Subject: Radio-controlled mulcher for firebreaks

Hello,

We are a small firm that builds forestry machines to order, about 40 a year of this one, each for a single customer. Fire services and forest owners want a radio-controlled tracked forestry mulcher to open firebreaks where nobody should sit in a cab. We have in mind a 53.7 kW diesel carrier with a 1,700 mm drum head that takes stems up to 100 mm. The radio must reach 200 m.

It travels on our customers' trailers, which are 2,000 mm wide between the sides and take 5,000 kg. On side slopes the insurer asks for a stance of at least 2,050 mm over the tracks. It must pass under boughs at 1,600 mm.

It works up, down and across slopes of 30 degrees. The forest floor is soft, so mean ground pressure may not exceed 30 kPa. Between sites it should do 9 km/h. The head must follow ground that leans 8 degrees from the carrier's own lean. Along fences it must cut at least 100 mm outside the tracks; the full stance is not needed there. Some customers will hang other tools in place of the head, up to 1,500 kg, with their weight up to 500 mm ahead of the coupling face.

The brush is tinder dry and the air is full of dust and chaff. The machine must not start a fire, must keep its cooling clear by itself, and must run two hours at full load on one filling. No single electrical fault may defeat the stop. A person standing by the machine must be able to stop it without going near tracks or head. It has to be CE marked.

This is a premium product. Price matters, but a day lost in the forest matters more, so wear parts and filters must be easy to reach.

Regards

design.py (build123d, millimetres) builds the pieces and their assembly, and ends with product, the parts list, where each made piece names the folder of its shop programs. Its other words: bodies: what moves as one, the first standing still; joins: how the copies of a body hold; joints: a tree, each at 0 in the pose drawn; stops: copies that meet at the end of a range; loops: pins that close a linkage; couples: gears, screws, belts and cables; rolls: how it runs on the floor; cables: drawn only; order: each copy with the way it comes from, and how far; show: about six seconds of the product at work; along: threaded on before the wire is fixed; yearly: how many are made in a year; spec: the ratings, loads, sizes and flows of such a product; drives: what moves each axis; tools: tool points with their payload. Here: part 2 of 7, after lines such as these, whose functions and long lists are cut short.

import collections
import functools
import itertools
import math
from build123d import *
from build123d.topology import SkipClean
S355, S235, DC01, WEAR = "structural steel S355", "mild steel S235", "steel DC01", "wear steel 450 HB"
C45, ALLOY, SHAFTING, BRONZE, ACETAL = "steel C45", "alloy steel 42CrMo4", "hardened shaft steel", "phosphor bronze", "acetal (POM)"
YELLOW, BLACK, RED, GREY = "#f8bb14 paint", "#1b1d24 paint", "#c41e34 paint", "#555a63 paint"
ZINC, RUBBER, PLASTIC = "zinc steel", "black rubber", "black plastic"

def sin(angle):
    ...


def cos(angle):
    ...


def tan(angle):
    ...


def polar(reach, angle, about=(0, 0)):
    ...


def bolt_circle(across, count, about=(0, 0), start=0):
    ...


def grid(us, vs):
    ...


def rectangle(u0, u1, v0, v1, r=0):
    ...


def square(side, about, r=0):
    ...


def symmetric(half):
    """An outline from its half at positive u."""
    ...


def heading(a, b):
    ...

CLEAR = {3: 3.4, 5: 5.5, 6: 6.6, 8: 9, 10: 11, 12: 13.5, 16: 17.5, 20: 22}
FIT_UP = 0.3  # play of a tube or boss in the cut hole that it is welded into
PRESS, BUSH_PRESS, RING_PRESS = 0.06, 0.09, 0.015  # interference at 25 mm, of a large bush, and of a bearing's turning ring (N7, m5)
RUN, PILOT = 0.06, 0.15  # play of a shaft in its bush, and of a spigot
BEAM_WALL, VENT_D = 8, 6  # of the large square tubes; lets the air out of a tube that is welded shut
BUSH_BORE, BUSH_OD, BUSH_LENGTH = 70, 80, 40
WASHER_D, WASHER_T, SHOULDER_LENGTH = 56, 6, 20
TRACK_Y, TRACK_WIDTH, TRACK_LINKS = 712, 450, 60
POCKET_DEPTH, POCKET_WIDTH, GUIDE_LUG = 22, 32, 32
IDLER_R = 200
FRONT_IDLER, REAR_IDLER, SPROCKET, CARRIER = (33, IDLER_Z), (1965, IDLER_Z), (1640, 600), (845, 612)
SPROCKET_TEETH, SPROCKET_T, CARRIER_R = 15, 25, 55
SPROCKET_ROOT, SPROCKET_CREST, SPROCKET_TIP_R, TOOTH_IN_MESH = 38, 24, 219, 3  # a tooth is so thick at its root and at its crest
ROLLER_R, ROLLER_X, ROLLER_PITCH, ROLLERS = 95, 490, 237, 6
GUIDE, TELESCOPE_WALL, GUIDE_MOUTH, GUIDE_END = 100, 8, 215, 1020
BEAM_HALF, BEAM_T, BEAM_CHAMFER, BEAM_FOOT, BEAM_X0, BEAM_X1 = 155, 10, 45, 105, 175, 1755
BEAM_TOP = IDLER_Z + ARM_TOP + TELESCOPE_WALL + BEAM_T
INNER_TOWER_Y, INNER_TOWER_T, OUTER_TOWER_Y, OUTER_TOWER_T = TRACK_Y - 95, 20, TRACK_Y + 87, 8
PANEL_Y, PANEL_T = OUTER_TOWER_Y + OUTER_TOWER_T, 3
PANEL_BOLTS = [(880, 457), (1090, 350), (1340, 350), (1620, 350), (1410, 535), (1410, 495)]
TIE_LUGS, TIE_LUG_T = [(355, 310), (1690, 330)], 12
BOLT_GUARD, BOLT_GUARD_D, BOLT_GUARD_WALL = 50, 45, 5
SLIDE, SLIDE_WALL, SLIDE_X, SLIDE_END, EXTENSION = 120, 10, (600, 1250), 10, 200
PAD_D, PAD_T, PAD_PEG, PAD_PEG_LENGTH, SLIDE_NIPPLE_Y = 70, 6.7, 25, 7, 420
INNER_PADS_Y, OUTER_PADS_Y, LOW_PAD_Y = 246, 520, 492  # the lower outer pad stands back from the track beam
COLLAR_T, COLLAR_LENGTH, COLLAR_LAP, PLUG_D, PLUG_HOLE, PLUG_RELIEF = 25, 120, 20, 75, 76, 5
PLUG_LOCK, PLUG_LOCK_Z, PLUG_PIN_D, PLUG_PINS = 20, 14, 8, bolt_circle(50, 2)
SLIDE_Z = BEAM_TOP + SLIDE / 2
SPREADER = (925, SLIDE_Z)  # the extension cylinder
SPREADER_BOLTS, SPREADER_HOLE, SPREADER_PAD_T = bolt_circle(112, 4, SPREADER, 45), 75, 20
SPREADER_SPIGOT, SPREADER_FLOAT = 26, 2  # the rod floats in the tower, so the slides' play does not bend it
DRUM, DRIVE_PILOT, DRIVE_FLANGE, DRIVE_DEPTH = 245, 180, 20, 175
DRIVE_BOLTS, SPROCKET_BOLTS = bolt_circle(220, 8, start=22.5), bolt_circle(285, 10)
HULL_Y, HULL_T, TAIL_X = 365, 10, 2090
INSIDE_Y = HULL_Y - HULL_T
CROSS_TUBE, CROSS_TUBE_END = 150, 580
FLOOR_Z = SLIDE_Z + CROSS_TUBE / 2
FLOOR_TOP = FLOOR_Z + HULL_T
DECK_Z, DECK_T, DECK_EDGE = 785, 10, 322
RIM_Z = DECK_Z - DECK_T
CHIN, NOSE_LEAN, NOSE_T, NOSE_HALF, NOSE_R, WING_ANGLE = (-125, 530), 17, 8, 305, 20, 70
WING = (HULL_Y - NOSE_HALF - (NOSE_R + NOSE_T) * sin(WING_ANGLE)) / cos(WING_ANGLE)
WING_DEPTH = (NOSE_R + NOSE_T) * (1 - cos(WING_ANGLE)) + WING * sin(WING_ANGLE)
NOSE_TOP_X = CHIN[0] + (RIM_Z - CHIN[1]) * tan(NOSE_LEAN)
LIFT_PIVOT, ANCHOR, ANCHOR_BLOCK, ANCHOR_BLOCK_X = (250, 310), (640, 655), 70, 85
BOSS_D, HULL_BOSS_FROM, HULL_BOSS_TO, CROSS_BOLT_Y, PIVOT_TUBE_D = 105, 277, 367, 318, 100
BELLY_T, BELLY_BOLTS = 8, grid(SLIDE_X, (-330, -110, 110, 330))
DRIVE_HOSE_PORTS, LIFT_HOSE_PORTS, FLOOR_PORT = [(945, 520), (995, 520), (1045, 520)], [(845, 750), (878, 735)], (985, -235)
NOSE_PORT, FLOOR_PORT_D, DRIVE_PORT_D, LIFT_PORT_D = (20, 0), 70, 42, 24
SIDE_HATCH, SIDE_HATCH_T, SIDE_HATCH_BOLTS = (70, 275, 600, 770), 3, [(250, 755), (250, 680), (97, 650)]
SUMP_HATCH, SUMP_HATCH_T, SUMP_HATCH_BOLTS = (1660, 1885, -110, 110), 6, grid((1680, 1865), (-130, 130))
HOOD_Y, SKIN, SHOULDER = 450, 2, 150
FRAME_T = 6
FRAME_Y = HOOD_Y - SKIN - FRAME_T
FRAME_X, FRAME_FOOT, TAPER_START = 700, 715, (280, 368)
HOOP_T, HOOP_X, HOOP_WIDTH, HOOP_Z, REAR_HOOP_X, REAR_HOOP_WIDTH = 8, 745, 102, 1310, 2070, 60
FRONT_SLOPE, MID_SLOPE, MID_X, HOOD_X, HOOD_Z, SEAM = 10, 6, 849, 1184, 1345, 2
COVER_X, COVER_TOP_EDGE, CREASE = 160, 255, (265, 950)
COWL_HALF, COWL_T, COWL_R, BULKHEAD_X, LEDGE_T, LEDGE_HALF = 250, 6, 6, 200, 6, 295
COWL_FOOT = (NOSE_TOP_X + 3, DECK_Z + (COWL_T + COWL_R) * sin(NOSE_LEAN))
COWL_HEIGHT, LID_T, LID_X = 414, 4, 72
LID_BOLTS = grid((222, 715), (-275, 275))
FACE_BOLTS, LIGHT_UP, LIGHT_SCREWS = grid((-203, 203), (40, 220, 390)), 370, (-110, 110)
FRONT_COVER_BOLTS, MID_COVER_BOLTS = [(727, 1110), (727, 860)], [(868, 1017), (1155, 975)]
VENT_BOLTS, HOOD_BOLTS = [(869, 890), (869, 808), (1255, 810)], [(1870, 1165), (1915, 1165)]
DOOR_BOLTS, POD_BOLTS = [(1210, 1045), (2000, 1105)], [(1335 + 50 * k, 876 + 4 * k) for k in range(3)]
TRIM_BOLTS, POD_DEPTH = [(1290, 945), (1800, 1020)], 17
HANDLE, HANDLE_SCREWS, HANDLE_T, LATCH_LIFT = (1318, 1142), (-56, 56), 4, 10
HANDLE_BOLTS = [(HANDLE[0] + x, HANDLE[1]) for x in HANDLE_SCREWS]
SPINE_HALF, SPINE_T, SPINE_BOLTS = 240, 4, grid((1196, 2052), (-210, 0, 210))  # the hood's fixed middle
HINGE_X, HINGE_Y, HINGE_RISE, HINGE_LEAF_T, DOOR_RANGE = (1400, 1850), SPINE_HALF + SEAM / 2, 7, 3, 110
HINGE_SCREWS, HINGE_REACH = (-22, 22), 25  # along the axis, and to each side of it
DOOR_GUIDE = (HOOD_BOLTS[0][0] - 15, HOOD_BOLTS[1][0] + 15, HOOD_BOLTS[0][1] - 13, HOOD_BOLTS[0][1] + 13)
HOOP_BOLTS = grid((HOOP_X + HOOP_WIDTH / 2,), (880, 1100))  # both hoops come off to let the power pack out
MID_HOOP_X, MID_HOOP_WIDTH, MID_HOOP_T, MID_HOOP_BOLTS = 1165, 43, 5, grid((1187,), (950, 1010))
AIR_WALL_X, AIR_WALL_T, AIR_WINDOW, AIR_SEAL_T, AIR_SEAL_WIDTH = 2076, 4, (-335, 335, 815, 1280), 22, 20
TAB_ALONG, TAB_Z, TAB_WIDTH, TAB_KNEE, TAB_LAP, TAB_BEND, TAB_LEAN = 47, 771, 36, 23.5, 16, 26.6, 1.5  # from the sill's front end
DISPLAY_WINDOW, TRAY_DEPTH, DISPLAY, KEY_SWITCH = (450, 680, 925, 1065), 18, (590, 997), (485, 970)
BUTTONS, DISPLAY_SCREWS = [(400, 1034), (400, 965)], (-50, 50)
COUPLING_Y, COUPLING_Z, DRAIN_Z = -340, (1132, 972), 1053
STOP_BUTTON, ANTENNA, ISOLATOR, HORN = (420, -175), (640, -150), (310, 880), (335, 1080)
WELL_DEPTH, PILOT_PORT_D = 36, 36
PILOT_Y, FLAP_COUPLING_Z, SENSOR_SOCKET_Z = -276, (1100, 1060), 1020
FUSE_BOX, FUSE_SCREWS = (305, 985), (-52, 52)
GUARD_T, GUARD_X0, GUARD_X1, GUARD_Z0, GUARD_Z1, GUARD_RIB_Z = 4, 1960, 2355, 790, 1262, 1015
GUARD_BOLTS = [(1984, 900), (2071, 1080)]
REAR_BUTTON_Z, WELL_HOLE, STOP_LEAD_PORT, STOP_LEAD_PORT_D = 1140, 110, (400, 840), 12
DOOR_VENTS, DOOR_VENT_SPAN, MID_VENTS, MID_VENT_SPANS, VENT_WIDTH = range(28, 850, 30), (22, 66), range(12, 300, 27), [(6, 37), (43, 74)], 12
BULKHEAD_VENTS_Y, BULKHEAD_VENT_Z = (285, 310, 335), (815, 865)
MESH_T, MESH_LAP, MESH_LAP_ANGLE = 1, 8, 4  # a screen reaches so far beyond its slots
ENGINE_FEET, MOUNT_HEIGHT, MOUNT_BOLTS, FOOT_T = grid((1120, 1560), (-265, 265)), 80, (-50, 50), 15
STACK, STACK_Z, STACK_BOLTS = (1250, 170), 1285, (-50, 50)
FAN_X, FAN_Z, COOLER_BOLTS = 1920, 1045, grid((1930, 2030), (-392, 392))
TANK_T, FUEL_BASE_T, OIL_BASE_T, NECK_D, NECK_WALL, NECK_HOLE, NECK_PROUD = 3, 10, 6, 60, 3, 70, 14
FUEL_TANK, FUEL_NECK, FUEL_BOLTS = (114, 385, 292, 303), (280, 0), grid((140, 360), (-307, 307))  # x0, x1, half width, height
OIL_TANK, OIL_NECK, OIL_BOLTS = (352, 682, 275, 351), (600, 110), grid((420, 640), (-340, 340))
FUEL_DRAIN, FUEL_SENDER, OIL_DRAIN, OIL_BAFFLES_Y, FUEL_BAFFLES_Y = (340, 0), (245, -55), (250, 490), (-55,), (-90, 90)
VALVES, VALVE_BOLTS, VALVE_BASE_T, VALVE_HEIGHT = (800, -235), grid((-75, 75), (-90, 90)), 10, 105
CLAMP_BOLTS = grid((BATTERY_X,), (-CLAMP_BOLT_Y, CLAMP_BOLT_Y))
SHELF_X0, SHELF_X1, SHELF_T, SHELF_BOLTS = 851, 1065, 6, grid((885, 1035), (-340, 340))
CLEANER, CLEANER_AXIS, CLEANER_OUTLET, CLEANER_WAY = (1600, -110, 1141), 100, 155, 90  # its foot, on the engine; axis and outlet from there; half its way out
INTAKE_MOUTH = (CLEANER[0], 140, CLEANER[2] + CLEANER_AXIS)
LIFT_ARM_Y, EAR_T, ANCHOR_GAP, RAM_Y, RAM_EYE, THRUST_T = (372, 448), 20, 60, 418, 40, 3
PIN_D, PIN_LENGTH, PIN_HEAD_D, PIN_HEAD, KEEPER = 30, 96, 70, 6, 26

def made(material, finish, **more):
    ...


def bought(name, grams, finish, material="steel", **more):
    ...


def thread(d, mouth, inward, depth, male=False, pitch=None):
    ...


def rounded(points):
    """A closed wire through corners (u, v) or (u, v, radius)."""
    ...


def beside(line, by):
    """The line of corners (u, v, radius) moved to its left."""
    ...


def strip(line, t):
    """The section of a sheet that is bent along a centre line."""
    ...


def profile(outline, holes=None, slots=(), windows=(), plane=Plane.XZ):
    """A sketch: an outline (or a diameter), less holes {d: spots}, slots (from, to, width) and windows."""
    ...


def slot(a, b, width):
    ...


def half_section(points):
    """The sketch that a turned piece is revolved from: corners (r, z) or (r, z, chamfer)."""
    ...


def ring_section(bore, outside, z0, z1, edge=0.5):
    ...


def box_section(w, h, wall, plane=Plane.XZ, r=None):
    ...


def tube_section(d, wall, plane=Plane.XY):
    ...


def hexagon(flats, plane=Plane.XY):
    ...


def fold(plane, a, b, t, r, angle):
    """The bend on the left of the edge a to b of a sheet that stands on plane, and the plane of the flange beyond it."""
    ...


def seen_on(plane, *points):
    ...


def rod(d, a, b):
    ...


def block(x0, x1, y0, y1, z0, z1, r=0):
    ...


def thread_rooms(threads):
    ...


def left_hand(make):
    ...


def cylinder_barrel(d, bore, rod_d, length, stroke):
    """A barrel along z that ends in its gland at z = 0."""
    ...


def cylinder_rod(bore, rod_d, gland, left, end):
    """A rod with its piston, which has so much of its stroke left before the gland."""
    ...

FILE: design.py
@made(S355, BLACK)
def make_outer_tower():
    outline = [(450, BEAM_TOP), (1745, BEAM_TOP), (1745, 420), (1470, 420), (1470, 725), (830, 640, 60), (765, 636, 25), (690, 483, 40),
               (555, 460, 30)]
    window = [(930, 500, 20), (1370, 500, 20), (1370, 675, 20), (930, 618, 20)]
    with BuildPart() as part:
        extrude(profile(outline, {8: PANEL_BOLTS, CLEAR[16]: [CARRIER], WASHER_D + 4: [SPREADER], 2 * (IDLER_R + POCKET_DEPTH + 4): [SPROCKET]},
                        windows=[window]), OUTER_TOWER_T / 2, both=True)
    return part.part


@made(S235, YELLOW)
def make_track_panel():
    foot, lean = BEAM_TOP + 4, 128
    outline = [(805, foot, 15), (1750, foot, 15), (1765, 385, 15), (1800, 445, 12), (1740, 470, 20), (1640, 470), (1640, 730), (1745, 730, 5),
               (1700, 778, 50), (1600, 780, 200), (905, 650, 15), (900, 545, 30), (790, 440, 25)]
    upper = [((x, 580), polar((60 + 0.19 * (x - 965)) * 0.86 / sin(lean), lean, (x, 580))) for x in range(965, 1450, 44)]
    lower = [((x, 382), polar(112, lean, (x, 382))) for x in range(1250, 1560, 44)]
    short = [((1206, 382), polar(30, lean, (1206, 382))), ((1440, 665), polar(50, lean, (1440, 665)))]
    with BuildPart() as part:
        extrude(profile(outline, {CLEAR[8]: PANEL_BOLTS, DRUM + 20: [SPROCKET]}, [(a, b, 12) for a, b in upper + lower + short]),
                PANEL_T / 2, both=True)
    return part.part


@made(S355, BLACK)
def make_slide_beam():
    with BuildPart() as part:
        extrude(box_section(SLIDE, SLIDE, SLIDE_WALL), (OUTER_TOWER_Y - SLIDE_END) / 2, both=True)
    return part.part


@made(ACETAL, "#e8e6dc plastic")
def make_wear_pad():  # along z, from the face that its peg is pressed into
    peg = (PAD_PEG + BUSH_PRESS) / 2
    with BuildPart() as part:
        revolve(half_section([(0, -PAD_PEG_LENGTH), (peg, -PAD_PEG_LENGTH, 1), (peg, 0), (PAD_D / 2, 0), (PAD_D / 2, PAD_T, 2), (0, PAD_T)]), Axis.Z)
    return part.part


@made(S355, BLACK)
def make_tie_lug():
    with BuildPart() as part:
        extrude(profile([(-45, -100, 10), (45, -100, 10), (33, 34, 30), (-33, 34, 30)], {34: [(0, 0)]}), TIE_LUG_T / 2, both=True)
    return part.part


@made(S235, BLACK)
def make_bolt_guard():
    with BuildPart() as part:
        extrude(tube_section(BOLT_GUARD_D, BOLT_GUARD_WALL), BOLT_GUARD)
    return part.part


def axle_threads(d, half):
    return [thread(d, (0, 0, side * half), (0, 0, -side), 36) for side in (1, -1)]


def roller_axle(d, half, shell_half, threads):
    with BuildPart() as part:
        add([rod(d - 0.1, (0, 0, -half), (0, 0, half)), *(rod(d + 8, (0, 0, side * (shell_half + 0.2)), (0, 0, side * half)) for side in (1, -1))])
        add(thread_rooms(threads), mode=Mode.SUBTRACT)
    return part.part


ROLLER_UNIT, ROLLER_HALF = "track roller 190 x 290, twin tread, oil filled with face seals", BEAM_HALF - BEAM_T
CARRIER_UNIT, CARRIER_HALF = "carrier roller 110 x 162, oil filled with face seals", (OUTER_TOWER_Y - INNER_TOWER_Y - INNER_TOWER_T) / 2
CARRIER_OFFSET = TRACK_Y - (OUTER_TOWER_Y - CARRIER_HALF)


@bought(ROLLER_UNIT, 4000, "steel", threads=axle_threads(20, ROLLER_HALF))
def make_roller_axle():
    return roller_axle(45, ROLLER_HALF, 138, axle_threads(20, ROLLER_HALF))


@bought(ROLLER_UNIT, 24000, BLACK)
def make_roller():
    half = [(45, 66), (ROLLER_R, 72, 3), (ROLLER_R, 138, 3), (80, 138), (74, 120), (46, 120), (40, 138), (22.5, 138)]
    with BuildPart() as part:
        revolve(half_section([*((r, -z, *edge) for r, z, *edge in half[::-1]), *half]), Axis.Z)
    return part.part


@bought(CARRIER_UNIT, 1100, "steel", threads=axle_threads(16, CARRIER_HALF))
def make_carrier_axle():
    return roller_axle(30, CARRIER_HALF, 30, axle_threads(16, CARRIER_HALF))


@bought(CARRIER_UNIT, 2800, BLACK)
def make_carrier_roller():
    low, high = CARRIER_OFFSET - 19, CARRIER_OFFSET + 19
    with BuildPart() as part:
        revolve(half_section([(15, -30), (21, -30), (21, low), (CARRIER_R, low, 3), (CARRIER_R, high, 3), (21, high), (21, 30), (15, 30)]), Axis.Z)
    return part.part


# The final drive is drawn along z, from the face that lies on the inner tower.
FINAL_DRIVE = "hydraulic travel motor, two speeds, with planetary gearbox, spring brake and speed pickup, 5500 Nm"
SPROCKET_SEAT = TRACK_Y - SPROCKET_T / 2 - INNER_TOWER_Y - INNER_TOWER_T
DRIVE_THREADS = [thread(16, (x, y, 0), (0, 0, 1), DRIVE_FLANGE) for x, y in DRIVE_BOLTS]
DRUM_THREADS = [thread(16, (x, y, SPROCKET_SEAT), (0, 0, -1), DRIVE_FLANGE) for x, y in SPROCKET_BOLTS]


@bought(FINAL_DRIVE, 38000, BLACK, threads=DRIVE_THREADS)
def make_travel_motor():
    with BuildPart() as part:
        revolve(half_section([(0, -150), (80, -150, 12), (80, -22), (DRIVE_PILOT / 2, -22, 1), (DRIVE_PILOT / 2, 0), (130, 0, 1),
                              (130, DRIVE_FLANGE, 1), (70, DRIVE_FLANGE), (70, 150), (0, 150)]), Axis.Z)
        add(block(-70, 70, -55, 55, -DRIVE_DEPTH, -145, 6))
        add(thread_rooms(DRIVE_THREADS), mode=Mode.SUBTRACT)
    return part.part


@bought(FINAL_DRIVE, 44000, "#3c3f48 paint", threads=DRUM_THREADS)
def make_drive_drum():
    back, seat, end = DRIVE_FLANGE + 0.3, SPROCKET_SEAT, 262
    with BuildPart() as part:
        revolve(half_section([(70.05, back), (98, back), (98, back + 6), (125, back + 6), (125, seat - DRIVE_FLANGE), (160, seat - DRIVE_FLANGE, 1),
                              (160, seat, 1), (DRUM / 2, seat), (DRUM / 2, end, 3),
                              (116, end), (116, end + 9, 2), (62, end + 9), (58, end + 5), (40, end + 5), (36, end + 11), (0, end + 11), (0, 150.3),
                              (70.05, 150.3)]), Axis.Z)
        add([rod(22, (x, y, end + 2), (x, y, end + 10)) for x, y in bolt_circle(214, 12)], mode=Mode.SUBTRACT)
        add([rod(14, (x, y, end), (x, y, end + 10)) for x, y in bolt_circle(210, 12)])
        add(thread_rooms(DRUM_THREADS), mode=Mode.SUBTRACT)
    return part.part


@made(C45, BLACK)
def make_sprocket():  # the track's cores lie on its rim between the teeth
    flank = (SPROCKET_ROOT - SPROCKET_CREST) / 2 / (SPROCKET_TIP_R - IDLER_R)
    foot, half = IDLER_R - 10, SPROCKET_ROOT / 2 + 10 * flank
    with BuildPart() as part:
        with BuildSketch() as wheel:
            Circle(IDLER_R)
            with PolarLocations(0, SPROCKET_TEETH):
                add(Face(rounded([(foot, -half), (SPROCKET_TIP_R, -SPROCKET_CREST / 2, 3), (SPROCKET_TIP_R, SPROCKET_CREST / 2, 3), (foot, half)])))
            fillet([root for root in wheel.vertices() if abs(math.hypot(root.X, root.Y) - IDLER_R) < 0.01], 1.5)
            Circle((DRUM + PILOT) / 2, mode=Mode.SUBTRACT)
            with Locations(*SPROCKET_BOLTS):
                Circle(CLEAR[16] / 2, mode=Mode.SUBTRACT)
        extrude(amount=SPROCKET_T)
    return part.part


SPREADER_UNIT, SPREADER_FLANGE, SPREADER_BARREL = f"hydraulic cylinder 63/35 x {EXTENSION}, head flange, spigot rod end, 200 bar", 15, 73
SPREADER_REACH = INNER_TOWER_Y - HULL_Y - SPREADER_FLANGE
SPREADER_TIP = SPREADER_REACH + INNER_TOWER_T + 2  # with end float
SPREADER_THREAD = [thread(16, (0, 0, SPREADER_TIP), (0, 0, -1), 32)]


@bought(SPREADER_UNIT, 5600, BLACK)
def make_extension_barrel():
    with BuildPart() as part:
        revolve(cylinder_barrel(SPREADER_BARREL, 63, 35, EXTENSION + 75, EXTENSION), Axis.Z)
        extrude(profile(square(110, (0, 0), 12), {CLEAR[12]: [(x - SPREADER[0], z - SPREADER[1]) for x, z in SPREADER_BOLTS], 50: [(0, 0)]},
                        plane=Plane.XY), -SPREADER_FLANGE)
    return part.part


@bought(SPREADER_UNIT, 4300, "chrome", threads=SPREADER_THREAD)
def make_extension_rod():  # its collar pushes the tower out, and a washer on its spigot draws it in
    with BuildPart() as part:
        revolve(cylinder_rod(63, 35, 0, EXTENSION, SPREADER_REACH), Axis.Z)
        extrude(profile(50, plane=Plane.XY.offset(SPREADER_REACH)), -10)
        extrude(profile(SPREADER_SPIGOT, plane=Plane.XY.offset(SPREADER_REACH)), SPREADER_TIP - SPREADER_REACH)
        add(thread_rooms(SPREADER_THREAD), mode=Mode.SUBTRACT)
    return part.part


# ---------------------------------------------------------------- hull
def on_nose(up, back):
    """(x, z) of a point so far up the nose plate and behind it."""
    return polar(back, -NOSE_LEAN, polar(up, 90 - NOSE_LEAN, CHIN))


def nose_plane(foot):
    """On a leaning front face: u runs to the left, v up, and the sheet lies behind."""
    return Plane((foot[0], 0, foot[1]), (0, 1, 0), (cos(NOSE_LEAN), 0, -sin(NOSE_LEAN)))


@made(S355, BLACK)
def make_hull_side():
    back = WING_DEPTH + NOSE_T * cos(WING_ANGLE) + 0.1
    top = (RIM_Z - CHIN[1] + back * sin(NOSE_LEAN)) / cos(NOSE_LEAN)
    outline = [on_nose(top, back), (*on_nose(-22, back), 8), (165, 400, 60), (175, 240, 70), (330, 240, 100), (420, 276, 100), (1450, 276, 150),
               (1720, FLOOR_Z - 12, 150), (TAIL_X + 10, FLOOR_Z - 12, 10), (TAIL_X + 10, RIM_Z)]
    holes = {BOSS_D + FIT_UP: [LIFT_PIVOT], SPREADER_HOLE: [SPREADER], CLEAR[12]: SPREADER_BOLTS, DRIVE_PORT_D: DRIVE_HOSE_PORTS,
             LIFT_PORT_D: LIFT_HOSE_PORTS, PIN_HEAD_D + 6: [ANCHOR], 8: SIDE_HATCH_BOLTS}
    x0, x1, z0, z1 = SIDE_HATCH
    windows = [rectangle(x0 + 45, x1 - 43, z0 + 20, z1 - 25, 20), *(square(CROSS_TUBE + FIT_UP, (x, SLIDE_Z), 2 * TELESCOPE_WALL) for x in SLIDE_X)]
    with BuildPart() as part:
        extrude(profile(outline, holes, windows=windows), HULL_T / 2, both=True)
    return part.part


@made(S235, BLACK)
def make_side_hatch():
    with BuildPart() as part:
        extrude(profile(rectangle(*SIDE_HATCH, 12), {CLEAR[8]: SIDE_HATCH_BOLTS}), SIDE_HATCH_T / 2, both=True)
    return part.part


@made(S355, BLACK)
def make_hull_floor():
    r = 25
    knee = CHIN[0] + (CHIN[1] - FLOOR_TOP) / tan(NOSE_LEAN)
    front, ramp = knee + r * tan(NOSE_LEAN / 2), (CHIN[1] - FLOOR_TOP) / sin(NOSE_LEAN) - r * tan(NOSE_LEAN / 2)
    seats = [*((x, y + dy) for x, y in ENGINE_FEET for dy in MOUNT_BOLTS), *SUMP_HATCH_BOLTS, *((VALVES[0] + x, VALVES[1] + y) for x, y in VALVE_BOLTS)]
    plane, width = Plane.XY.offset(FLOOR_Z), 2 * INSIDE_Y
    with BuildPart() as part:
        extrude(profile(rectangle(front, TAIL_X, -INSIDE_Y, INSIDE_Y), {10: seats, CLEAR[10]: FUEL_BOLTS, 44: [FUEL_DRAIN], FLOOR_PORT_D: [FLOOR_PORT]},
                        windows=[rectangle(*SUMP_HATCH, 20)], plane=plane), HULL_T)
        bend, leaf = fold(plane, (front, -INSIDE_Y), (front, INSIDE_Y), HULL_T, r, NOSE_LEAN)
        add(bend)
        extrude(profile([(0, 0), (width, 0), (width, ramp - 70), (width - 28, ramp + 6, 15), (28, ramp + 6, 15), (0, ramp - 70)],
                        {FLOOR_PORT_D: [(INSIDE_Y + NOSE_PORT[1], ramp - (NOSE_PORT[0] - CHIN[0]) / cos(NOSE_LEAN))]}, plane=leaf), HULL_T)
    return part.part


@made(S355, BLACK)
def make_sump_hatch():  # under the engine's drain plug; the tub is hosed out through it too
    x0, x1, y0, y1 = SUMP_HATCH
    with BuildPart() as part:
        extrude(profile(rectangle(x0 - 12, x1 + 12, y0 - 40, y1 + 40, 15), {CLEAR[10]: SUMP_HATCH_BOLTS}, plane=Plane.XY), -SUMP_HATCH_T)
    return part.part


@made(S355, BLACK)
def make_nose_plate():
    plane, high = nose_plane(CHIN), (RIM_Z - CHIN[1]) / cos(NOSE_LEAN)
    rise = WING_DEPTH * tan(NOSE_LEAN)
    with BuildPart() as part:
        extrude(profile(rectangle(-NOSE_HALF, NOSE_HALF, 0, high), plane=plane), NOSE_T)
        for a, b, wing in (((-NOSE_HALF, 0), (-NOSE_HALF, high), [(0, 0), (high, 0), (high + rise, WING), (0, WING)]),
                           ((NOSE_HALF, high), (NOSE_HALF, 0), [(0, 0), (high, 0), (high, WING), (-rise, WING)])):
            bend, leaf = fold(plane, a, b, NOSE_T, NOSE_R, WING_ANGLE)
            add(bend)
            extrude(profile(wing, plane=leaf), NOSE_T)
    return part.part


@made(S355, BLACK)
def make_tail_plate():
    with BuildPart() as part:
        extrude(profile(rectangle(-INSIDE_Y, INSIDE_Y, FLOOR_TOP, RIM_Z), {22.5: [OIL_DRAIN]}, plane=Plane.YZ), -HULL_T)
    return part.part


# Pads that a plug sets, as (y, turn about the tube from its top). The inner top pad lies under the floor and is fixed.
SET_PADS = [(INNER_PADS_Y, 90), (INNER_PADS_Y, 270), (INNER_PADS_Y, 180), (OUTER_PADS_Y, 90), (OUTER_PADS_Y, 270), (LOW_PAD_Y, 180), (OUTER_PADS_Y, 0)]


def on_cross_tube(x, y, turn):
    return Pos(x, y, SLIDE_Z) * Rot(0, turn, 0) * Pos(0, 0, CROSS_TUBE / 2)


@made(S355, BLACK)
def make_cross_tube():  # the slide beams run on pads that stand through its four walls, clear of its weld seam
    half = CROSS_TUBE / 2
    with BuildPart() as part:
        extrude(box_section(CROSS_TUBE, CROSS_TUBE, TELESCOPE_WALL), CROSS_TUBE_END, both=True)
        add([rod(8, (0, y, -half), (0, y, 0)) for y in {y for _, y in BELLY_BOLTS}], mode=Mode.SUBTRACT)
        add([rod(d, (0, side * y, 0), (0, side * y, half)) for d, y in ((8, SLIDE_NIPPLE_Y), (PAD_PEG, INNER_PADS_Y)) for side in (1, -1)],
            mode=Mode.SUBTRACT)
        add([Rot(0, turn, 0) * rod(PLUG_HOLE, (0, side * y, 0), (0, side * y, half)) for y, turn in SET_PADS for side in (1, -1)], mode=Mode.SUBTRACT)
    return part.part


COLLAR_THREAD = [thread(PLUG_D, (0, 0, COLLAR_T), (0, 0, -1), COLLAR_T - PLUG_RELIEF)]


def collar_plate(half):
    """Along z from the tube's wall. Four are welded into a collar round each mouth, and three into a stirrup under the floor."""
    with BuildPart() as part:
        extrude(profile(rectangle(-half, half, -COLLAR_LENGTH / 2, COLLAR_LENGTH / 2), {PLUG_D: [(0, 0)]}, plane=Plane.XY), COLLAR_T)
        extrude(profile(PLUG_HOLE, plane=Plane.XY), PLUG_RELIEF, mode=Mode.SUBTRACT)
        add(rod(10, (0, 0, PLUG_LOCK_Z), (0, COLLAR_LENGTH, PLUG_LOCK_Z)), mode=Mode.SUBTRACT)
    return part.part


@made(S355, BLACK, threads=COLLAR_THREAD)
def make_collar_bridge():  # above and below the tube; it carries its pad's load to the side walls
    return collar_plate(CROSS_TUBE / 2 + COLLAR_LAP)


@made(S355, BLACK, threads=COLLAR_THREAD)
def make_collar_cheek():  # beside the tube
    return collar_plate(CROSS_TUBE / 2)


@made(S355, ZINC, threads=[thread(PLUG_D, (0, 0, COLLAR_T), (0, 0, -1), COLLAR_T + TELESCOPE_WALL, male=True)])
def make_pad_plug():  # M75 x 2; a pin spanner sets it up to 6 mm in or out, for the tubes' and the welding's scatter and for wear
    with BuildPart() as part:
        revolve(half_section([(PAD_PEG / 2, -TELESCOPE_WALL), (PLUG_D / 2, -TELESCOPE_WALL, 1.5), (PLUG_D / 2, COLLAR_T, 1.5), (PAD_PEG / 2, COLLAR_T)]),
                Axis.Z)
        add([rod(PLUG_PIN_D, (x, y, -TELESCOPE_WALL), (x, y, COLLAR_T)) for x, y in PLUG_PINS], mode=Mode.SUBTRACT)
    return part.part


@bought(f"set screw M10x{PLUG_LOCK} with brass tip", 9, ZINC, threads=[thread(10, (0, 0, 0), (0, 0, -1), PLUG_LOCK - 2, male=True)])
def make_plug_lock():  # its tip bears on the plug's thread
    with BuildPart() as part:
        revolve(half_section([(0, 0), (0, -PLUG_LOCK), (3.5, -PLUG_LOCK), (3.5, 2 - PLUG_LOCK), (5, 2 - PLUG_LOCK, 0.6), (5, 0)]), Axis.Z)
        extrude(hexagon(5), -4, mode=Mode.SUBTRACT)
    return part.part


@made(S355, BLACK)
def make_belly_plate():
    z, wide, long = SLIDE_Z - CROSS_TUBE / 2 - BELLY_T / 2, CROSS_TUBE / 2 + COLLAR_T + 4, COLLAR_LENGTH / 2 + 5
    with BuildPart() as part:
        extrude(profile(strip([(370, z + 105), (470, z, 24), (1440, z, 24), (1640, z + 125)], BELLY_T)), INSIDE_Y - 3, both=True)
        add([rod(CLEAR[8], (x, y, z - BELLY_T), (x, y, z + BELLY_T)) for x, y in BELLY_BOLTS], mode=Mode.SUBTRACT)
        add([block(x - wide, x + wide, y - long, y + long, z - BELLY_T, z + BELLY_T) for x, y in grid(SLIDE_X, (-INNER_PADS_Y, INNER_PADS_Y))],
            mode=Mode.SUBTRACT)  # the stirrups stand through it
    return part.part


@made(S355, BLACK)
def make_extension_pad():  # leads the extension cylinder's push into floor and cross tubes
    outline = rectangle(SLIDE_X[0] + (CROSS_TUBE + FIT_UP) / 2, SLIDE_X[1] - (CROSS_TUBE + FIT_UP) / 2, SLIDE_Z - CROSS_TUBE / 2 + 4, FLOOR_Z)
    with BuildPart() as part:
        extrude(profile(outline, {SPREADER_HOLE: [SPREADER], 12: SPREADER_BOLTS}), SPREADER_PAD_T / 2, both=True)
    return part.part


@made(S355, BLACK)
def make_pivot_boss():
    with BuildPart() as part:
        revolve(ring_section(BUSH_BORE, BOSS_D, HULL_BOSS_FROM, HULL_BOSS_TO, 1), Axis.Z)
        add(rod(CLEAR[12], (-BOSS_D, 0, CROSS_BOLT_Y), (BOSS_D, 0, CROSS_BOLT_Y)), mode=Mode.SUBTRACT)
    return part.part


@made(S355, BLACK)
def make_pivot_tube():  # takes the bending of the two overhung pins
    with BuildPart() as part:
        extrude(tube_section(PIVOT_TUBE_D, BEAM_WALL), HULL_BOSS_FROM, both=True)
    return part.part


@made(S355, BLACK)
def make_anchor_plate():  # the inner ear, from floor to deck
    low, high = FLOOR_Z - ANCHOR[1] + 8, RIM_Z - ANCHOR[1] - 8
    with BuildPart() as part:
        extrude(profile(rectangle(-42, 160, low, high, 20), {PIN_D: [(0, 0)], 8: [(-KEEPER, 0)]}), EAR_T / 2, both=True)
    return part.part


@made(S355, BLACK)
def make_anchor_ear():
    with BuildPart() as part:
        extrude(profile([(-42, -42, 40), (125, -42, 10), (125, 42, 10), (-42, 42, 40)], {PIN_D: [(0, 0)]}), EAR_T / 2, both=True)
    return part.part


@made(S355, BLACK)
def make_anchor_block():
    with BuildPart() as part:
        extrude(box_section(ANCHOR_BLOCK, ANCHOR_BLOCK, BEAM_WALL), ANCHOR_GAP / 2, both=True)
    return part.part


@made(S355, BLACK)
def make_deck_rail():  # in plan
    outline = [(BULKHEAD_X + FRAME_T, DECK_EDGE), (TAIL_X, DECK_EDGE), (TAIL_X, FRAME_Y), (FRAME_X, FRAME_Y), TAPER_START,
               (BULKHEAD_X + FRAME_T, TAPER_START[1])]
    with BuildPart() as part:
        extrude(profile(outline, {10: [p for p in (*OIL_BOLTS, *SHELF_BOLTS, *COOLER_BOLTS) if p[1] > 0]}), DECK_T / 2, both=True)
    return part.part


@made(S355, BLACK)
def make_nose_deck():
    front, back, side = NOSE_TOP_X, BULKHEAD_X + FRAME_T, TAPER_START[1]
    outline = [(front, -NOSE_HALF - 22, 20), (front + 120, -side), (back, -side), (back, side), (front + 120, side), (front, NOSE_HALF + 22, 20)]
    with BuildPart() as part:
        extrude(profile(outline, {CLEAR[8]: CLAMP_BOLTS}, plane=Plane.XY), -DECK_T)
    return part.part


SILL_LENGTH, SILL_ANGLE = math.dist(TAPER_START, (FRAME_X, FRAME_Y)), heading(TAPER_START, (FRAME_X, FRAME_Y))


@made(S355, BLACK)
def make_sill():
    with BuildPart() as part:
        extrude(profile([(0, 742, 8), (SILL_LENGTH - 1, FRAME_FOOT + 10), (SILL_LENGTH - 1, DECK_Z), (0, DECK_Z)], {6: [(TAB_ALONG, TAB_Z)]}),
                FRAME_T / 2, both=True)
    return part.part


# ---------------------------------------------------------------- hood
def front_top(x):
    """The height of the front covers' top."""
    return HOOP_Z - (HOOP_X - x) * tan(FRONT_SLOPE)


def hood_edge(x):
    """The seam between hood and side door."""
    return 1070 + (x - HOOD_X) * tan(4.3)


FRONT_TOP = Plane((0, 0, front_top(0)), (cos(FRONT_SLOPE), 0, sin(FRONT_SLOPE)), (-sin(FRONT_SLOPE), 0, cos(FRONT_SLOPE)))
COWL_FACE = nose_plane(COWL_FOOT)
HOOD_SIDE = Plane.XZ.offset(-HOOD_Y)
MID_ARCH = Plane((MID_X, 0, HOOP_Z), (0, 1, 0), (cos(MID_SLOPE), 0, sin(MID_SLOPE)))


def on_top(x, y, *more):
    """A place in plan, as a point of the sloping top."""
    return x / cos(FRONT_SLOPE), y, *more


def arch(half, t, foot, top, r):
    """The section of a hoop or hood, from its outside."""
    outside = [(-half, foot), (-half, top, r), (half, top, r), (half, foot)]
    return outside + beside(outside, -t)[::-1]


def bays(plane, foot, top, stations):
    """A cover's arch from station to station; each bay of its shoulders keeps a face of its own."""
    section = plane * Face(rounded(arch(HOOD_Y, SKIN, foot, top, SHOULDER)))
    return [Solid.extrude(section.translate(plane.z_dir * a), plane.z_dir * (b - a)) for a, b in zip(stations, stations[1:])]

def shoulder_slots(plane, top, spans, stations, width):
    """Slots round both shoulders of an arch that is drawn on plane."""
    centre = (HOOD_Y - SHOULDER, top - SHOULDER)
    sectors = [[polar(r, a, centre) for r, a in ((SHOULDER - 10, a0), (SHOULDER + 20, a0), (SHOULDER + 20, a1), (SHOULDER - 10, a1))]
               for a0, a1 in spans]
    return [Solid.extrude(plane.offset(at) * Face(rounded([(side * u, v) for u, v in sector])), plane.z_dir * width) for at in stations
            for sector in sectors for side in (1, -1)]


@made(S355, BLACK)
def make_side_frame():
    top, end = HOOD_Z - SHOULDER - 5, REAR_HOOP_X + REAR_HOOP_WIDTH
    ways = [(DOOR_GUIDE[0] - 1, DOOR_GUIDE[1] + 1, DOOR_GUIDE[2] - 2), (CLEANER[0] - CLEANER_WAY, CLEANER[0] + CLEANER_WAY, INTAKE_MOUTH[2] - CLEANER_WAY),
            (HANDLE[0] - 66, HANDLE[0] + 66, HANDLE[1] - 20)]  # for the door's guide, the air filter and the latch
    notches = [corner for x0, x1, z in ways for corner in ((x1 + 3, top), (x1, z, 3), (x0, z, 3), (x0 - 3, top))]
    outline = [(FRAME_X, FRAME_FOOT), (1945, FRAME_FOOT, 20), (2000, 870, 100), (end, 1135, 30), (end, top), *notches, (HOOD_X, top), (MID_X, 1155),
               (FRAME_X, 1138, 5), (FRAME_X, 832, 5), (HOOP_X, 832, 5), (HOOP_X, DECK_Z), (FRAME_X, DECK_Z)]
    windows = [[(900, 1035, 15), (1130, 1000, 15), (1130, 1150, 15), (900, 1125, 15)], [(881, 793, 4), (1233, 793, 4), (1233, 822, 4), (881, 894, 4)],
               [(1225, 925, 20), (1905, 925, 20), (1980, 1121, 15), (1225, 1064, 20)]]
    holes = {6: [*FRONT_COVER_BOLTS, *MID_COVER_BOLTS, *VENT_BOLTS, *DOOR_BOLTS, *POD_BOLTS, *MID_HOOP_BOLTS], CLEAR[8]: GUARD_BOLTS,
             CLEAR[10]: HOOP_BOLTS}
    with BuildPart() as part:
        extrude(profile(outline, holes, windows=windows), FRAME_T / 2, both=True)
    return part.part


@made(S355, BLACK)
def make_front_hoop():
    with BuildPart() as part:
        extrude(profile(arch(HOOD_Y - SKIN + HOOP_T, HOOP_T, FRAME_FOOT + 10, HOOP_Z - SKIN + HOOP_T, SHOULDER - SKIN + HOOP_T),
                        plane=Plane.YZ), HOOP_WIDTH)
        add([rod(10, (x - HOOP_X, -2 * HOOD_Y, z), (x - HOOP_X, 2 * HOOD_Y, z)) for x, z in HOOP_BOLTS], mode=Mode.SUBTRACT)
    return part.part


@made(S235, BLACK)
def make_mid_hoop():  # carries the front of the hood
    top = HOOD_Z - SPINE_T
    with BuildPart() as part:
        extrude(profile(arch(FRAME_Y, MID_HOOP_T, MID_HOOP_BOLTS[0][1] - 20, top, FRAME_Y - HOOD_Y + SHOULDER), plane=Plane.YZ.offset(MID_HOOP_X)),
                MID_HOOP_WIDTH)
        add([rod(CLEAR[6], (x, -HOOD_Y, z), (x, HOOD_Y, z)) for x, z in MID_HOOP_BOLTS], mode=Mode.SUBTRACT)
        add([rod(6, (x, y, top - MID_HOOP_T), (x, y, top)) for x, y in SPINE_BOLTS[:3]], mode=Mode.SUBTRACT)
    return part.part


@made(S355, BLACK)
def make_rear_hoop():
    with BuildPart() as part:
        extrude(profile(arch(HOOD_Y - SKIN + HOOP_T, HOOP_T, 1130, HOOD_Z - SKIN + HOOP_T, SHOULDER - SKIN + HOOP_T), plane=Plane.YZ),
                REAR_HOOP_WIDTH)
    return part.part


@made(S235, BLACK)
def make_tail_panel():
    half, top = HOOD_Y - SKIN - 0.1, HOOD_Z - SKIN - 0.1
    with BuildPart() as part:
        extrude(profile(symmetric([(half, top - SHOULDER), (half, top, SHOULDER - SKIN)]), plane=Plane.YZ), GUARD_T)
    return part.part


@made(S235, BLACK)
def make_cooler_bulkhead():  # keeps the cooler's hot air from going round to the fan again
    tongue, side, half, top = DECK_EDGE - 0.2, FRAME_Y - GUARD_T - 0.5, HOOD_Y - SKIN - 0.1, HOOD_Z - SKIN - 0.1
    notches = [(side - deep, z + up) for _, z in GUARD_BOLTS for deep, up in ((0, -10), (8, -10), (8, 10), (0, 10))]  # the guard's nuts pass here
    outline = [(tongue, RIM_Z - 10), (tongue, DECK_Z), (side, DECK_Z), *notches, (side, HOOD_Z - SHOULDER - 4), (half, HOOD_Z - SHOULDER - 4),
               (half, top, SHOULDER - SKIN)]
    with BuildPart() as part:
        extrude(profile(symmetric(outline), {STOP_LEAD_PORT_D: [STOP_LEAD_PORT]}, windows=[rectangle(*AIR_WINDOW, 10)], plane=Plane.YZ), AIR_WALL_T)
    return part.part


@made("foam", "black foam")
def make_cooler_seal():  # closed-cell; the cooler squeezes it to 16
    y0, y1, z0, z1 = AIR_WINDOW
    with BuildPart() as part:
        extrude(profile(rectangle(y0 - AIR_SEAL_WIDTH, y1 + AIR_SEAL_WIDTH, z0 - AIR_SEAL_WIDTH, z1 + AIR_SEAL_WIDTH, 10),
                        windows=[rectangle(*AIR_WINDOW, 10)], plane=Plane.YZ), -AIR_SEAL_T)
    return part.part


@made(S235, BLACK)
def make_rear_ledge():  # carries the back of the hood
    with BuildPart() as part:
        extrude(profile(rectangle(SPINE_BOLTS[-1][0] - 12, AIR_WALL_X, 5 - SPINE_HALF, SPINE_HALF - 5), {6: SPINE_BOLTS[3:]}, plane=Plane.XY), -LEDGE_T)
    return part.part


@made(S235, BLACK)
def make_cowl():
    half, under = COWL_HALF - COWL_T - COWL_R, (SKIN + LEDGE_T) / cos(FRONT_SLOPE) + 0.1
    with BuildPart() as part:
        extrude(profile(rectangle(-half, half, 0, COWL_HEIGHT), {6: FACE_BOLTS}, windows=[rectangle(-185, 185, 25, COWL_HEIGHT - 20, 15)],
                        plane=COWL_FACE), COWL_T)
        for side, a, b in ((-1, (-half, 0), (-half, COWL_HEIGHT)), (1, (half, COWL_HEIGHT), (half, 0))):
            bend, leaf = fold(COWL_FACE, a, b, COWL_T, COWL_R, 90)
            add(bend)
            foot = polar(COWL_T + COWL_R, -NOSE_LEAN, COWL_FOOT)
            head = polar(COWL_HEIGHT, 90 - NOSE_LEAN, foot)
            corners = [foot, (BULKHEAD_X + FRAME_T, foot[1]), (BULKHEAD_X + FRAME_T, front_top(BULKHEAD_X + FRAME_T) - under),
                       (head[0] + 25, front_top(head[0] + 25) - under), head]
            extrude(profile(seen_on(leaf, *((x, side * COWL_HALF, z) for x, z in corners)), plane=leaf), COWL_T)
    return part.part


def bulkhead(holes, slots=()):
    top, side = front_top(BULKHEAD_X) - (SKIN + LEDGE_T) / cos(FRONT_SLOPE) - 0.1, HOOD_Y - 8
    outline = [(COWL_HALF, DECK_Z), (HULL_Y, DECK_Z), (HULL_Y, 935, 10), (410, 952, 10), (side, 1020, 30), (side, top, SHOULDER - 6),
               (COWL_HALF, top)]
    return profile(outline, holes, slots, plane=Plane.YZ)


@made(S355, BLACK)
def make_coupling_bulkhead():  # drawn as on the right, and turned over
    with BuildPart() as part:
        extrude(bulkhead({36.5: [(-COUPLING_Y, z) for z in COUPLING_Z], 27.5: [(-COUPLING_Y, DRAIN_Z)],
                          22.5: grid((-PILOT_Y,), (*FLAP_COUPLING_Z, SENSOR_SOCKET_Z))},
                         [(*grid((y,), BULKHEAD_VENT_Z), 10) for y in BULKHEAD_VENTS_Y]), FRAME_T / 2, both=True)
    return part.part


@made(S355, BLACK)
def make_right_bulkhead():
    with BuildPart() as part:
        extrude(bulkhead({22.5: [ISOLATOR, HORN], 6: [(FUSE_BOX[0], FUSE_BOX[1] + z) for z in FUSE_SCREWS]}), FRAME_T / 2, both=True)
    return part.part


@made(S355, BLACK)
def make_cowl_top():
    back = BULKHEAD_X + 36
    outline = [on_top(*p) for p in ((LID_X + 4, -COWL_HALF), (COVER_X, -COWL_HALF - 5), (COVER_X, -LEDGE_HALF), (back, -LEDGE_HALF),
                                    (back, LEDGE_HALF), (COVER_X, LEDGE_HALF), (COVER_X, COWL_HALF + 5), (LID_X + 4, COWL_HALF))]
    with BuildPart() as part:
        extrude(profile(outline, {6: [on_top(*p) for p in LID_BOLTS if p[0] < back], 26: [on_top(*p) for p in CLAMP_BOLTS]},
                        plane=FRONT_TOP.offset(-SKIN)), -LEDGE_T)  # a driver reaches the battery's clamps through the large holes
    return part.part


@made(S355, BLACK)
def make_hoop_ledge():
    under, start = SKIN / cos(FRONT_SLOPE), FRAME_X - 8
    top = [(start, front_top(start) - under), (HOOP_X, HOOP_Z - under, 21), (HOOP_X + 70, HOOP_Z - under)]
    with BuildPart() as part:
        extrude(profile(top + beside(top, -LEDGE_T)[::-1]), LEDGE_HALF, both=True)
        add([FRONT_TOP * rod(6, on_top(x, y, 0), on_top(x, y, -20)) for x, y in LID_BOLTS if x > start], mode=Mode.SUBTRACT)
    return part.part


@made(S235, BLACK)
def make_nose_lid():
    half, back = LEDGE_HALF - 3, HOOP_X - SEAM
    outline = [on_top(*p) for p in ((LID_X, -COWL_HALF, 8), (COVER_X - 10, -COWL_HALF - 5), (COVER_X + 5, -half), (back, -half), (back, half),
                                    (COVER_X + 5, half), (COVER_X - 10, COWL_HALF + 5), (LID_X, COWL_HALF, 8))]
    holes = {CLEAR[6]: [on_top(*p) for p in LID_BOLTS], 22.5: [on_top(*ANTENNA)], WELL_HOLE: [on_top(*STOP_BUTTON)],
             NECK_HOLE: [on_top(*p) for p in (FUEL_NECK, OIL_NECK)]}
    with BuildPart() as part:
        extrude(profile(outline, holes, plane=FRONT_TOP), LID_T)
    return part.part


@made(S235, BLACK)
def make_button_well():  # keeps a stop button out of the way of branches
    floor = TANK_T / 2 - WELL_DEPTH
    with BuildPart() as part:
        extrude(profile(strip(symmetric([(62, 0), (62, floor, 4.5)]), TANK_T)), 30, both=True)
        add(rod(22.5, (0, 0, -WELL_DEPTH), (0, 0, 0)), mode=Mode.SUBTRACT)
    return part.part


@made(DC01, YELLOW)
def make_nose_panel():
    with BuildPart() as part:
        extrude(profile(rectangle(-220, 220, 4, COWL_HEIGHT - 6, 10),
                        {CLEAR[6]: FACE_BOLTS + [(y, LIGHT_UP) for y in LIGHT_SCREWS], 14: [(0, LIGHT_UP)]}, plane=COWL_FACE), -SKIN)
    return part.part


def front_cover(front, holes, windows=()):
    """The right front cover: a rolled shoulder, and three facets that fold in round the couplings."""
    back, drop, relief = HOOP_X - SEAM, SHOULDER / cos(FRONT_SLOPE), 4
    shoulder = [(x, front_top(x) - drop) for x in (front, back)]
    tip, heel = (front, shoulder[0][1] - 8 if front < BULKHEAD_X else CREASE[1]), (back, 797)
    with BuildPart() as rolled:
        bend, leaf = fold(HOOD_SIDE, *((x, front_top(x) - drop) for x in (COVER_X - 10, back + 50)), SKIN, SHOULDER - SKIN, 90)
        add(bend)
        extrude(profile(rectangle(0, back - COVER_X + 60, 0, HOOD_Y - SHOULDER - COVER_TOP_EDGE), plane=leaf), SKIN)
        add(block(front, back, 0, HOOD_Y + 1, DECK_Z, HOOD_Z), mode=Mode.INTERSECT)
        add([FRONT_TOP * rod(CLEAR[6], on_top(x, y, 1), on_top(x, y, -5)) for x, y in LID_BOLTS if y > 0 and x > front], mode=Mode.SUBTRACT)
    with BuildPart() as part:
        extrude(profile([*shoulder, heel, CREASE, tip], {CLEAR[6]: FRONT_COVER_BOLTS} | holes, windows=windows, plane=HOOD_SIDE), SKIN)
        add(rolled.part)
        if front < BULKHEAD_X:
            length = math.dist(CREASE, tip) - relief
            bend, leaf = fold(HOOD_SIDE, polar(relief, heading(CREASE, tip), CREASE), tip, SKIN, SKIN, 30)
            add(bend)
            extrude(profile([(0, 0), (length, 0), (88, 92, 4)], plane=leaf), SKIN)
        length = math.dist(heel, CREASE) - relief
        bend, leaf = fold(HOOD_SIDE, heel, polar(length, heading(heel, CREASE), heel), SKIN, SKIN, 28)
        add(bend)
        toe, knee = (length - 60, 162), (length, 6)
        extrude(profile([(0, 0), (length, 0), knee, toe, (0, 5)], plane=leaf), SKIN)
        length = math.dist(toe, knee)
        bend, leaf = fold(leaf, toe, knee, SKIN, SKIN, 60)
        add(bend)
        extrude(profile([(0, 0), (length, 0), (length - 35, 68, 4)], plane=leaf), SKIN)
    return part.part


@made(DC01, YELLOW)
def make_right_front_cover():
    return front_cover(BULKHEAD_X, {})


@made(DC01, YELLOW)
def make_left_front_cover():
    return left_hand(lambda: front_cover(COVER_X, {22.5: BUTTONS}, [rectangle(*DISPLAY_WINDOW, 14)]))


@made(DC01, YELLOW)
def make_cover_lip():  # stiffens the left cover's free shoulder; drawn as on the right, and turned over
    centre = (HOOD_Y - SHOULDER, front_top(COVER_X) - SHOULDER / cos(FRONT_SLOPE))
    outer, inner = ([(centre[0] + (SHOULDER - deep) * cos(a), centre[1] + (SHOULDER - deep) * sin(a) / cos(FRONT_SLOPE))
                     for a, deep in zip((0, 40, 80), depths)] for depths in ((0, 0, 0), (5, 24, 5)))
    with BuildPart() as part:
        with BuildSketch(Plane.YZ):
            with BuildLine():
                for arc in (outer, inner):
                    ThreePointArc(*arc)
                for end in (0, -1):
                    Line(outer[end], inner[end])
            make_face()
        extrude(amount=SKIN)
    return part.part


@made(DC01, YELLOW)
def make_cover_tab():  # holds the front cover's toe to the sill; x runs up from its screw, and its bent end lies flat on the cover
    half = TAB_WIDTH / 2
    with BuildPart() as part:
        extrude(profile([(TAB_KNEE, -half), (TAB_KNEE, half), (-13, half - 4, 10), (-13, 4 - half, 10)], {CLEAR[6]: [(0, 0)]}, plane=Plane.XY), SKIN)
        bend, leaf = fold(Plane.XY, (TAB_KNEE, half), (TAB_KNEE, -half), SKIN, SKIN, TAB_BEND)
        add(bend)
        extrude(profile([(0, 0), (TAB_WIDTH, 0), (TAB_WIDTH, TAB_LAP, 4), (0, TAB_LAP, 4)], plane=leaf), SKIN)
    return part.part


@made(DC01, YELLOW)
def make_display_tray():
    x0, x1, z0, z1 = DISPLAY_WINDOW
    plane, floor = Plane.XZ.offset(HOOD_Y - SKIN - TRAY_DEPTH), rectangle(x0, x1, z0, z1)
    holes = {22.5: [KEY_SWITCH], 20: [DISPLAY], CLEAR[5]: [(DISPLAY[0] + x, DISPLAY[1]) for x in DISPLAY_SCREWS]}
    with BuildPart() as part:
        extrude(profile(floor, holes, plane=plane), SKIN)
        for a, b in zip(floor[1:] + floor[:1], floor):
            way, length = heading(a, b), math.dist(a[:2], b[:2]) - 2
            bend, leaf = fold(plane, polar(1, way, a), polar(-1, way, b), SKIN, SKIN, 90)
            add(bend)
            extrude(profile(rectangle(0, length, 0, TRAY_DEPTH - 2 * SKIN), plane=leaf), SKIN)
    return part.part


@made(DC01, YELLOW)
def make_mid_cover():
    back = HOOD_X - SEAM
    with BuildPart() as part, SkipClean():
        add(bays(MID_ARCH, -450, 0, [-60, *MID_VENTS[1:], 360]), clean=False)
        extrude(profile([(MID_X, 996), (back, 940), (back, HOOD_Z + 10), (MID_X, HOOD_Z + 10)], {CLEAR[6]: MID_COVER_BOLTS}), HOOD_Y + 1, both=True,
                clean=False, mode=Mode.INTERSECT)
        add(shoulder_slots(MID_ARCH, 0, MID_VENT_SPANS, MID_VENTS, VENT_WIDTH), clean=False, mode=Mode.SUBTRACT)
    return part.part


@made(DC01, YELLOW)
def make_vent_panel():
    low, high, slope = DECK_Z + 5, 920, tan(11.6)
    slots = [((x, low + 14), (x, high - 32 - (x - MID_X) * slope), 10) for x in range(895, 1230, 27)]
    with BuildPart() as part:
        extrude(profile([(MID_X, low, 3), (1285, low, 3), (1285, high - (1285 - MID_X) * slope, 3), (MID_X, high, 3)], {CLEAR[6]: VENT_BOLTS}, slots),
                SKIN / 2, both=True)
    return part.part


@made(S235, BLACK)
def make_hood():  # the fixed middle, between the two doors
    hinge_screws = [(x + along, side * (HINGE_Y - HINGE_REACH)) for x, along in grid(HINGE_X, HINGE_SCREWS) for side in (1, -1)]
    with BuildPart() as part:
        extrude(profile(rectangle(HOOD_X, REAR_HOOP_X - SEAM, -SPINE_HALF, SPINE_HALF), {90: [STACK], CLEAR[6]: SPINE_BOLTS, 6: hinge_screws},
                        plane=Plane.XY.offset(HOOD_Z)), -SPINE_T)
    return part.part


def hood_door(side):
    back, plane = REAR_HOOP_X - SEAM, Plane.YZ.offset(HOOD_X)
    outline = [(HOOD_X, hood_edge(HOOD_X)), (back, hood_edge(back)), (back, HOOD_Z + 10), (HOOD_X, HOOD_Z + 10)]
    inner = SPINE_HALF + SEAM
    with BuildPart() as part, SkipClean():
        add(bays(plane, 1050, HOOD_Z, [0, *DOOR_VENTS[2::2], back - HOOD_X]), clean=False)
        extrude(profile(outline, {CLEAR[6]: HOOD_BOLTS + HANDLE_BOLTS}, plane=Plane.XZ.offset(-side * inner),
                        windows=[rectangle(HANDLE[0] - 44, HANDLE[0] + 44, HANDLE[1] - 25, HANDLE[1] + 25, 6)]), -side * HOOD_Y, clean=False,
                mode=Mode.INTERSECT)
        add(shoulder_slots(plane, HOOD_Z, [DOOR_VENT_SPAN], DOOR_VENTS, VENT_WIDTH), clean=False, mode=Mode.SUBTRACT)
        add([Pos(x + along, side * (HINGE_Y + HINGE_REACH), HOOD_Z) * rod(CLEAR[6], (0, 0, -5), (0, 0, 5)) for x, along in grid(HINGE_X, HINGE_SCREWS)],
            clean=False, mode=Mode.SUBTRACT)
    return part.part


@made(DC01, BLACK)
def make_right_hood_door():
    return hood_door(1)


@made(DC01, BLACK)
def make_left_hood_door():
    return hood_door(-1)


@made(S235, BLACK)
def make_door_guide():  # drops into a notch of the side frame
    with BuildPart() as part:
        extrude(profile(rectangle(*DOOR_GUIDE, 6), {6: HOOD_BOLTS}), FRAME_T / 2, both=True)
    return part.part


# A hinge is drawn about its axis, which is y; +x is toward the door.
HINGE_UNIT, HINGE_HALF, HINGE_KNUCKLE, HINGE_R = f"torque hinge 70 x 70, 6 Nm, black zinc, stop at {DOOR_RANGE} degrees", 35, 17, 6
LEAF_TOP = HINGE_LEAF_T - HINGE_RISE


def hinge_leaf(side):
    return profile(rectangle(*sorted((side * (HINGE_R + 0.5), side * HINGE_HALF)), -HINGE_HALF, HINGE_HALF, 2),
                   {CLEAR[6]: grid((side * HINGE_REACH,), HINGE_SCREWS)}, plane=Plane.XY.offset(-HINGE_RISE))


@bought(HINGE_UNIT, 75, BLACK, "zinc")
def make_hinge_base():
    stop = [polar(LEAF_TOP, DOOR_RANGE + 90, polar(reach, DOOR_RANGE)) for reach in (4, 10)]
    with BuildPart() as part:
        extrude(hinge_leaf(-1), HINGE_LEAF_T)
        for y in (HINGE_HALF - 2, -HINGE_KNUCKLE - 0.2):
            extrude(profile([(-14, -HINGE_RISE), (-2, -HINGE_RISE), *stop, (-14, LEAF_TOP)], plane=Plane.XZ.offset(-y)), HINGE_HALF - HINGE_KNUCKLE - 2.2)
            extrude(profile(2 * HINGE_R, plane=Plane.XZ.offset(-y)), HINGE_HALF - HINGE_KNUCKLE - 2.2)
        add(rod(6, (0, -HINGE_KNUCKLE - 1, 0), (0, HINGE_KNUCKLE + 1, 0)))
    return part.part


@bought(HINGE_UNIT, 65, BLACK, "zinc")
def make_hinge_wing():
    with BuildPart() as part:
        extrude(hinge_leaf(1), HINGE_LEAF_T)
        extrude(profile([(1, -HINGE_RISE), (10, -HINGE_RISE), (10, LEAF_TOP), (1, 0)]), HINGE_KNUCKLE, both=True)
        extrude(profile(2 * HINGE_R), HINGE_KNUCKLE, both=True)
        add(rod(6.05, (0, -HINGE_HALF, 0), (0, HINGE_HALF, 0)), mode=Mode.SUBTRACT)
    return part.part


@made(DC01, BLACK)
def make_side_door():
    outline = [(HOOD_X, hood_edge(HOOD_X) - 4, 3), (HOOD_X, 885, 10), (1300, 835, 10), (1300, DECK_Z + 5, 3), (1905, DECK_Z + 5, 10), (1935, 870, 50),
               (2060, hood_edge(2060) - 4, 3)]
    slots = [(polar(-78, 52, (x, hood_edge(x) - 22)), (x, hood_edge(x) - 22), 11) for x in range(1290, 1970, 36)]
    with BuildPart() as part:
        extrude(profile(outline, {CLEAR[6]: [*DOOR_BOLTS, *POD_BOLTS]}, slots), SKIN / 2, both=True)
    return part.part


# Every slot that the fan draws through has woven mesh bonded behind it, 64 % open; running backward, the fan blows the chaff off outward.
# The weave is drawn as a sheet
MESH, MESH_BLACK = "woven stainless wire mesh screen, 2 mm aperture, 0.5 mm wire, black, cut from the roll", "blackened steel"
MID_VENT_SPAN = (MID_VENT_SPANS[0][0], MID_VENT_SPANS[-1][1])


def shoulder_screen(span, vents):
    """Along z about a shoulder's axis, with x through the middle of its slots."""
    half = (span[1] - span[0]) / 2 + MESH_LAP_ANGLE
    with BuildPart() as part:
        start = Plane.XY.offset(vents[0] - MESH_LAP)
        extrude(tube_section(2 * (SHOULDER - SKIN), MESH_T, start), vents[-1] - vents[0] + VENT_WIDTH + 2 * MESH_LAP)
        extrude(profile([(0, 0), *(polar(2 * SHOULDER, side * half) for side in (-1, 1))], plane=Plane.XY), 2 * vents[-1], mode=Mode.INTERSECT)
    return part.part


def flat_screen(outline):
    with BuildPart() as part:
        extrude(profile(outline), MESH_T / 2, both=True)
    return part.part


@bought(MESH, 145, MESH_BLACK, "stainless steel")
def make_door_screen():
    return shoulder_screen(DOOR_VENT_SPAN, DOOR_VENTS)


@bought(MESH, 75, MESH_BLACK, "stainless steel")
def make_mid_screen():
    return shoulder_screen(MID_VENT_SPAN, MID_VENTS)


@bought(MESH, 75, MESH_BLACK, "stainless steel")
def make_side_screen():  # lies in the side frame's window
    return flat_screen([(x, hood_edge(x) - down) for x, down in ((1229, 96), (1900, 96), (1957, 11), (1282, 11), (1229, 74))])


@bought(MESH, 28, MESH_BLACK, "stainless steel")
def make_vent_screen():  # lies in the side frame's window
    return flat_screen([(883, 794, 3), (1231, 794, 3), (1231, 820, 3), (883, 891, 3)])


@bought(MESH, 7, MESH_BLACK, "stainless steel")
def make_nose_screen():  # behind the coupling bulkhead
    (y0, *_, y1), (z0, z1), lap = BULKHEAD_VENTS_Y, BULKHEAD_VENT_Z, 5 + MESH_LAP
    return flat_screen(rectangle(y0 - lap, y1 + lap, z0 - lap, z1 + lap, 3))


@made(S235, BLACK)
def make_pod_block():
    with BuildPart() as part:
        extrude(profile(slot(POD_BOLTS[0], POD_BOLTS[-1], 32), {CLEAR[6]: POD_BOLTS}), (POD_DEPTH - SKIN) / 2, both=True)
    return part.part


@made(DC01, BLACK)
def make_right_pod():
    plane = Plane.XZ.offset(-HOOD_Y - POD_DEPTH)
    face = [(1200, 965), (1200, 895), (1345, 805), (1620, 805), (1880, 860), (1925, 960), (1925, 1062)]
    with BuildPart() as part:
        extrude(profile(face, {CLEAR[6]: [*POD_BOLTS, *TRIM_BOLTS], 14: [(1728, 853), (1862, 883)]},
                        windows=[rectangle(1700, 1765, 895, 950, 6), [(1550, 850, 5), (1650, 861, 5), (1650, 835, 5), (1570, 828, 5)]],
                        plane=plane), SKIN)
        for a, b in zip(face[1:], face):
            way, length = heading(a, b), math.dist(a, b) - 4
            bend, leaf = fold(plane, polar(2, way, a), polar(-2, way, b), SKIN, SKIN, 90)
            add(bend)
            extrude(profile(rectangle(0, length, 0, POD_DEPTH - 2 * SKIN), plane=leaf), SKIN)
    return part.part


@made(DC01, BLACK)
def make_left_pod():
    return left_hand(make_right_pod)


@made(DC01, RED)
def make_right_trim():
    plane, front, back = Plane.XZ.offset(-HOOD_Y - POD_DEPTH - SKIN), (1125, 968), (1925, 1084)
    with BuildPart() as part:
        extrude(profile([front, (1195, 886, 5), (1920, 990, 3), (1865, 1012, 5), (1935, 1058, 5), back], {CLEAR[6]: TRIM_BOLTS}, plane=plane), SKIN)
        bend, leaf = fold(plane, front, back, SKIN, SKIN, 70)
        add(bend)
        extrude(profile(rectangle(0, math.dist(front, back), 0, POD_DEPTH - 3), plane=leaf), SKIN)
    return part.part


@made(DC01, RED)
def make_left_trim():
    return left_hand(make_right_trim)


# The latch is drawn about the door's outside; +x is down.
LATCH_UNIT, LATCH_BOLT_FACE = "recessed latch handle 135 x 55, chromed zinc, with sprung lift bar", FRAME_Y - HOOD_Y - 0.3


@bought(LATCH_UNIT, 190, "chrome", "zinc")
def make_handle():
    with BuildPart() as part:
        extrude(profile(rectangle(-28, 28, -68, 68, 10), {CLEAR[6]: [(0, y) for y in HANDLE_SCREWS]}, plane=Plane.XY), HANDLE_T)
        add(block(-18, 18, -42, 42, -22, HANDLE_T - 1, 5))
        add([block(-15, 15, -39, 39, -19, 15, 4), block(10, 19, -10.1, 10.1, -15.1, LATCH_BOLT_FACE + 0.1)], mode=Mode.SUBTRACT)
    return part.part
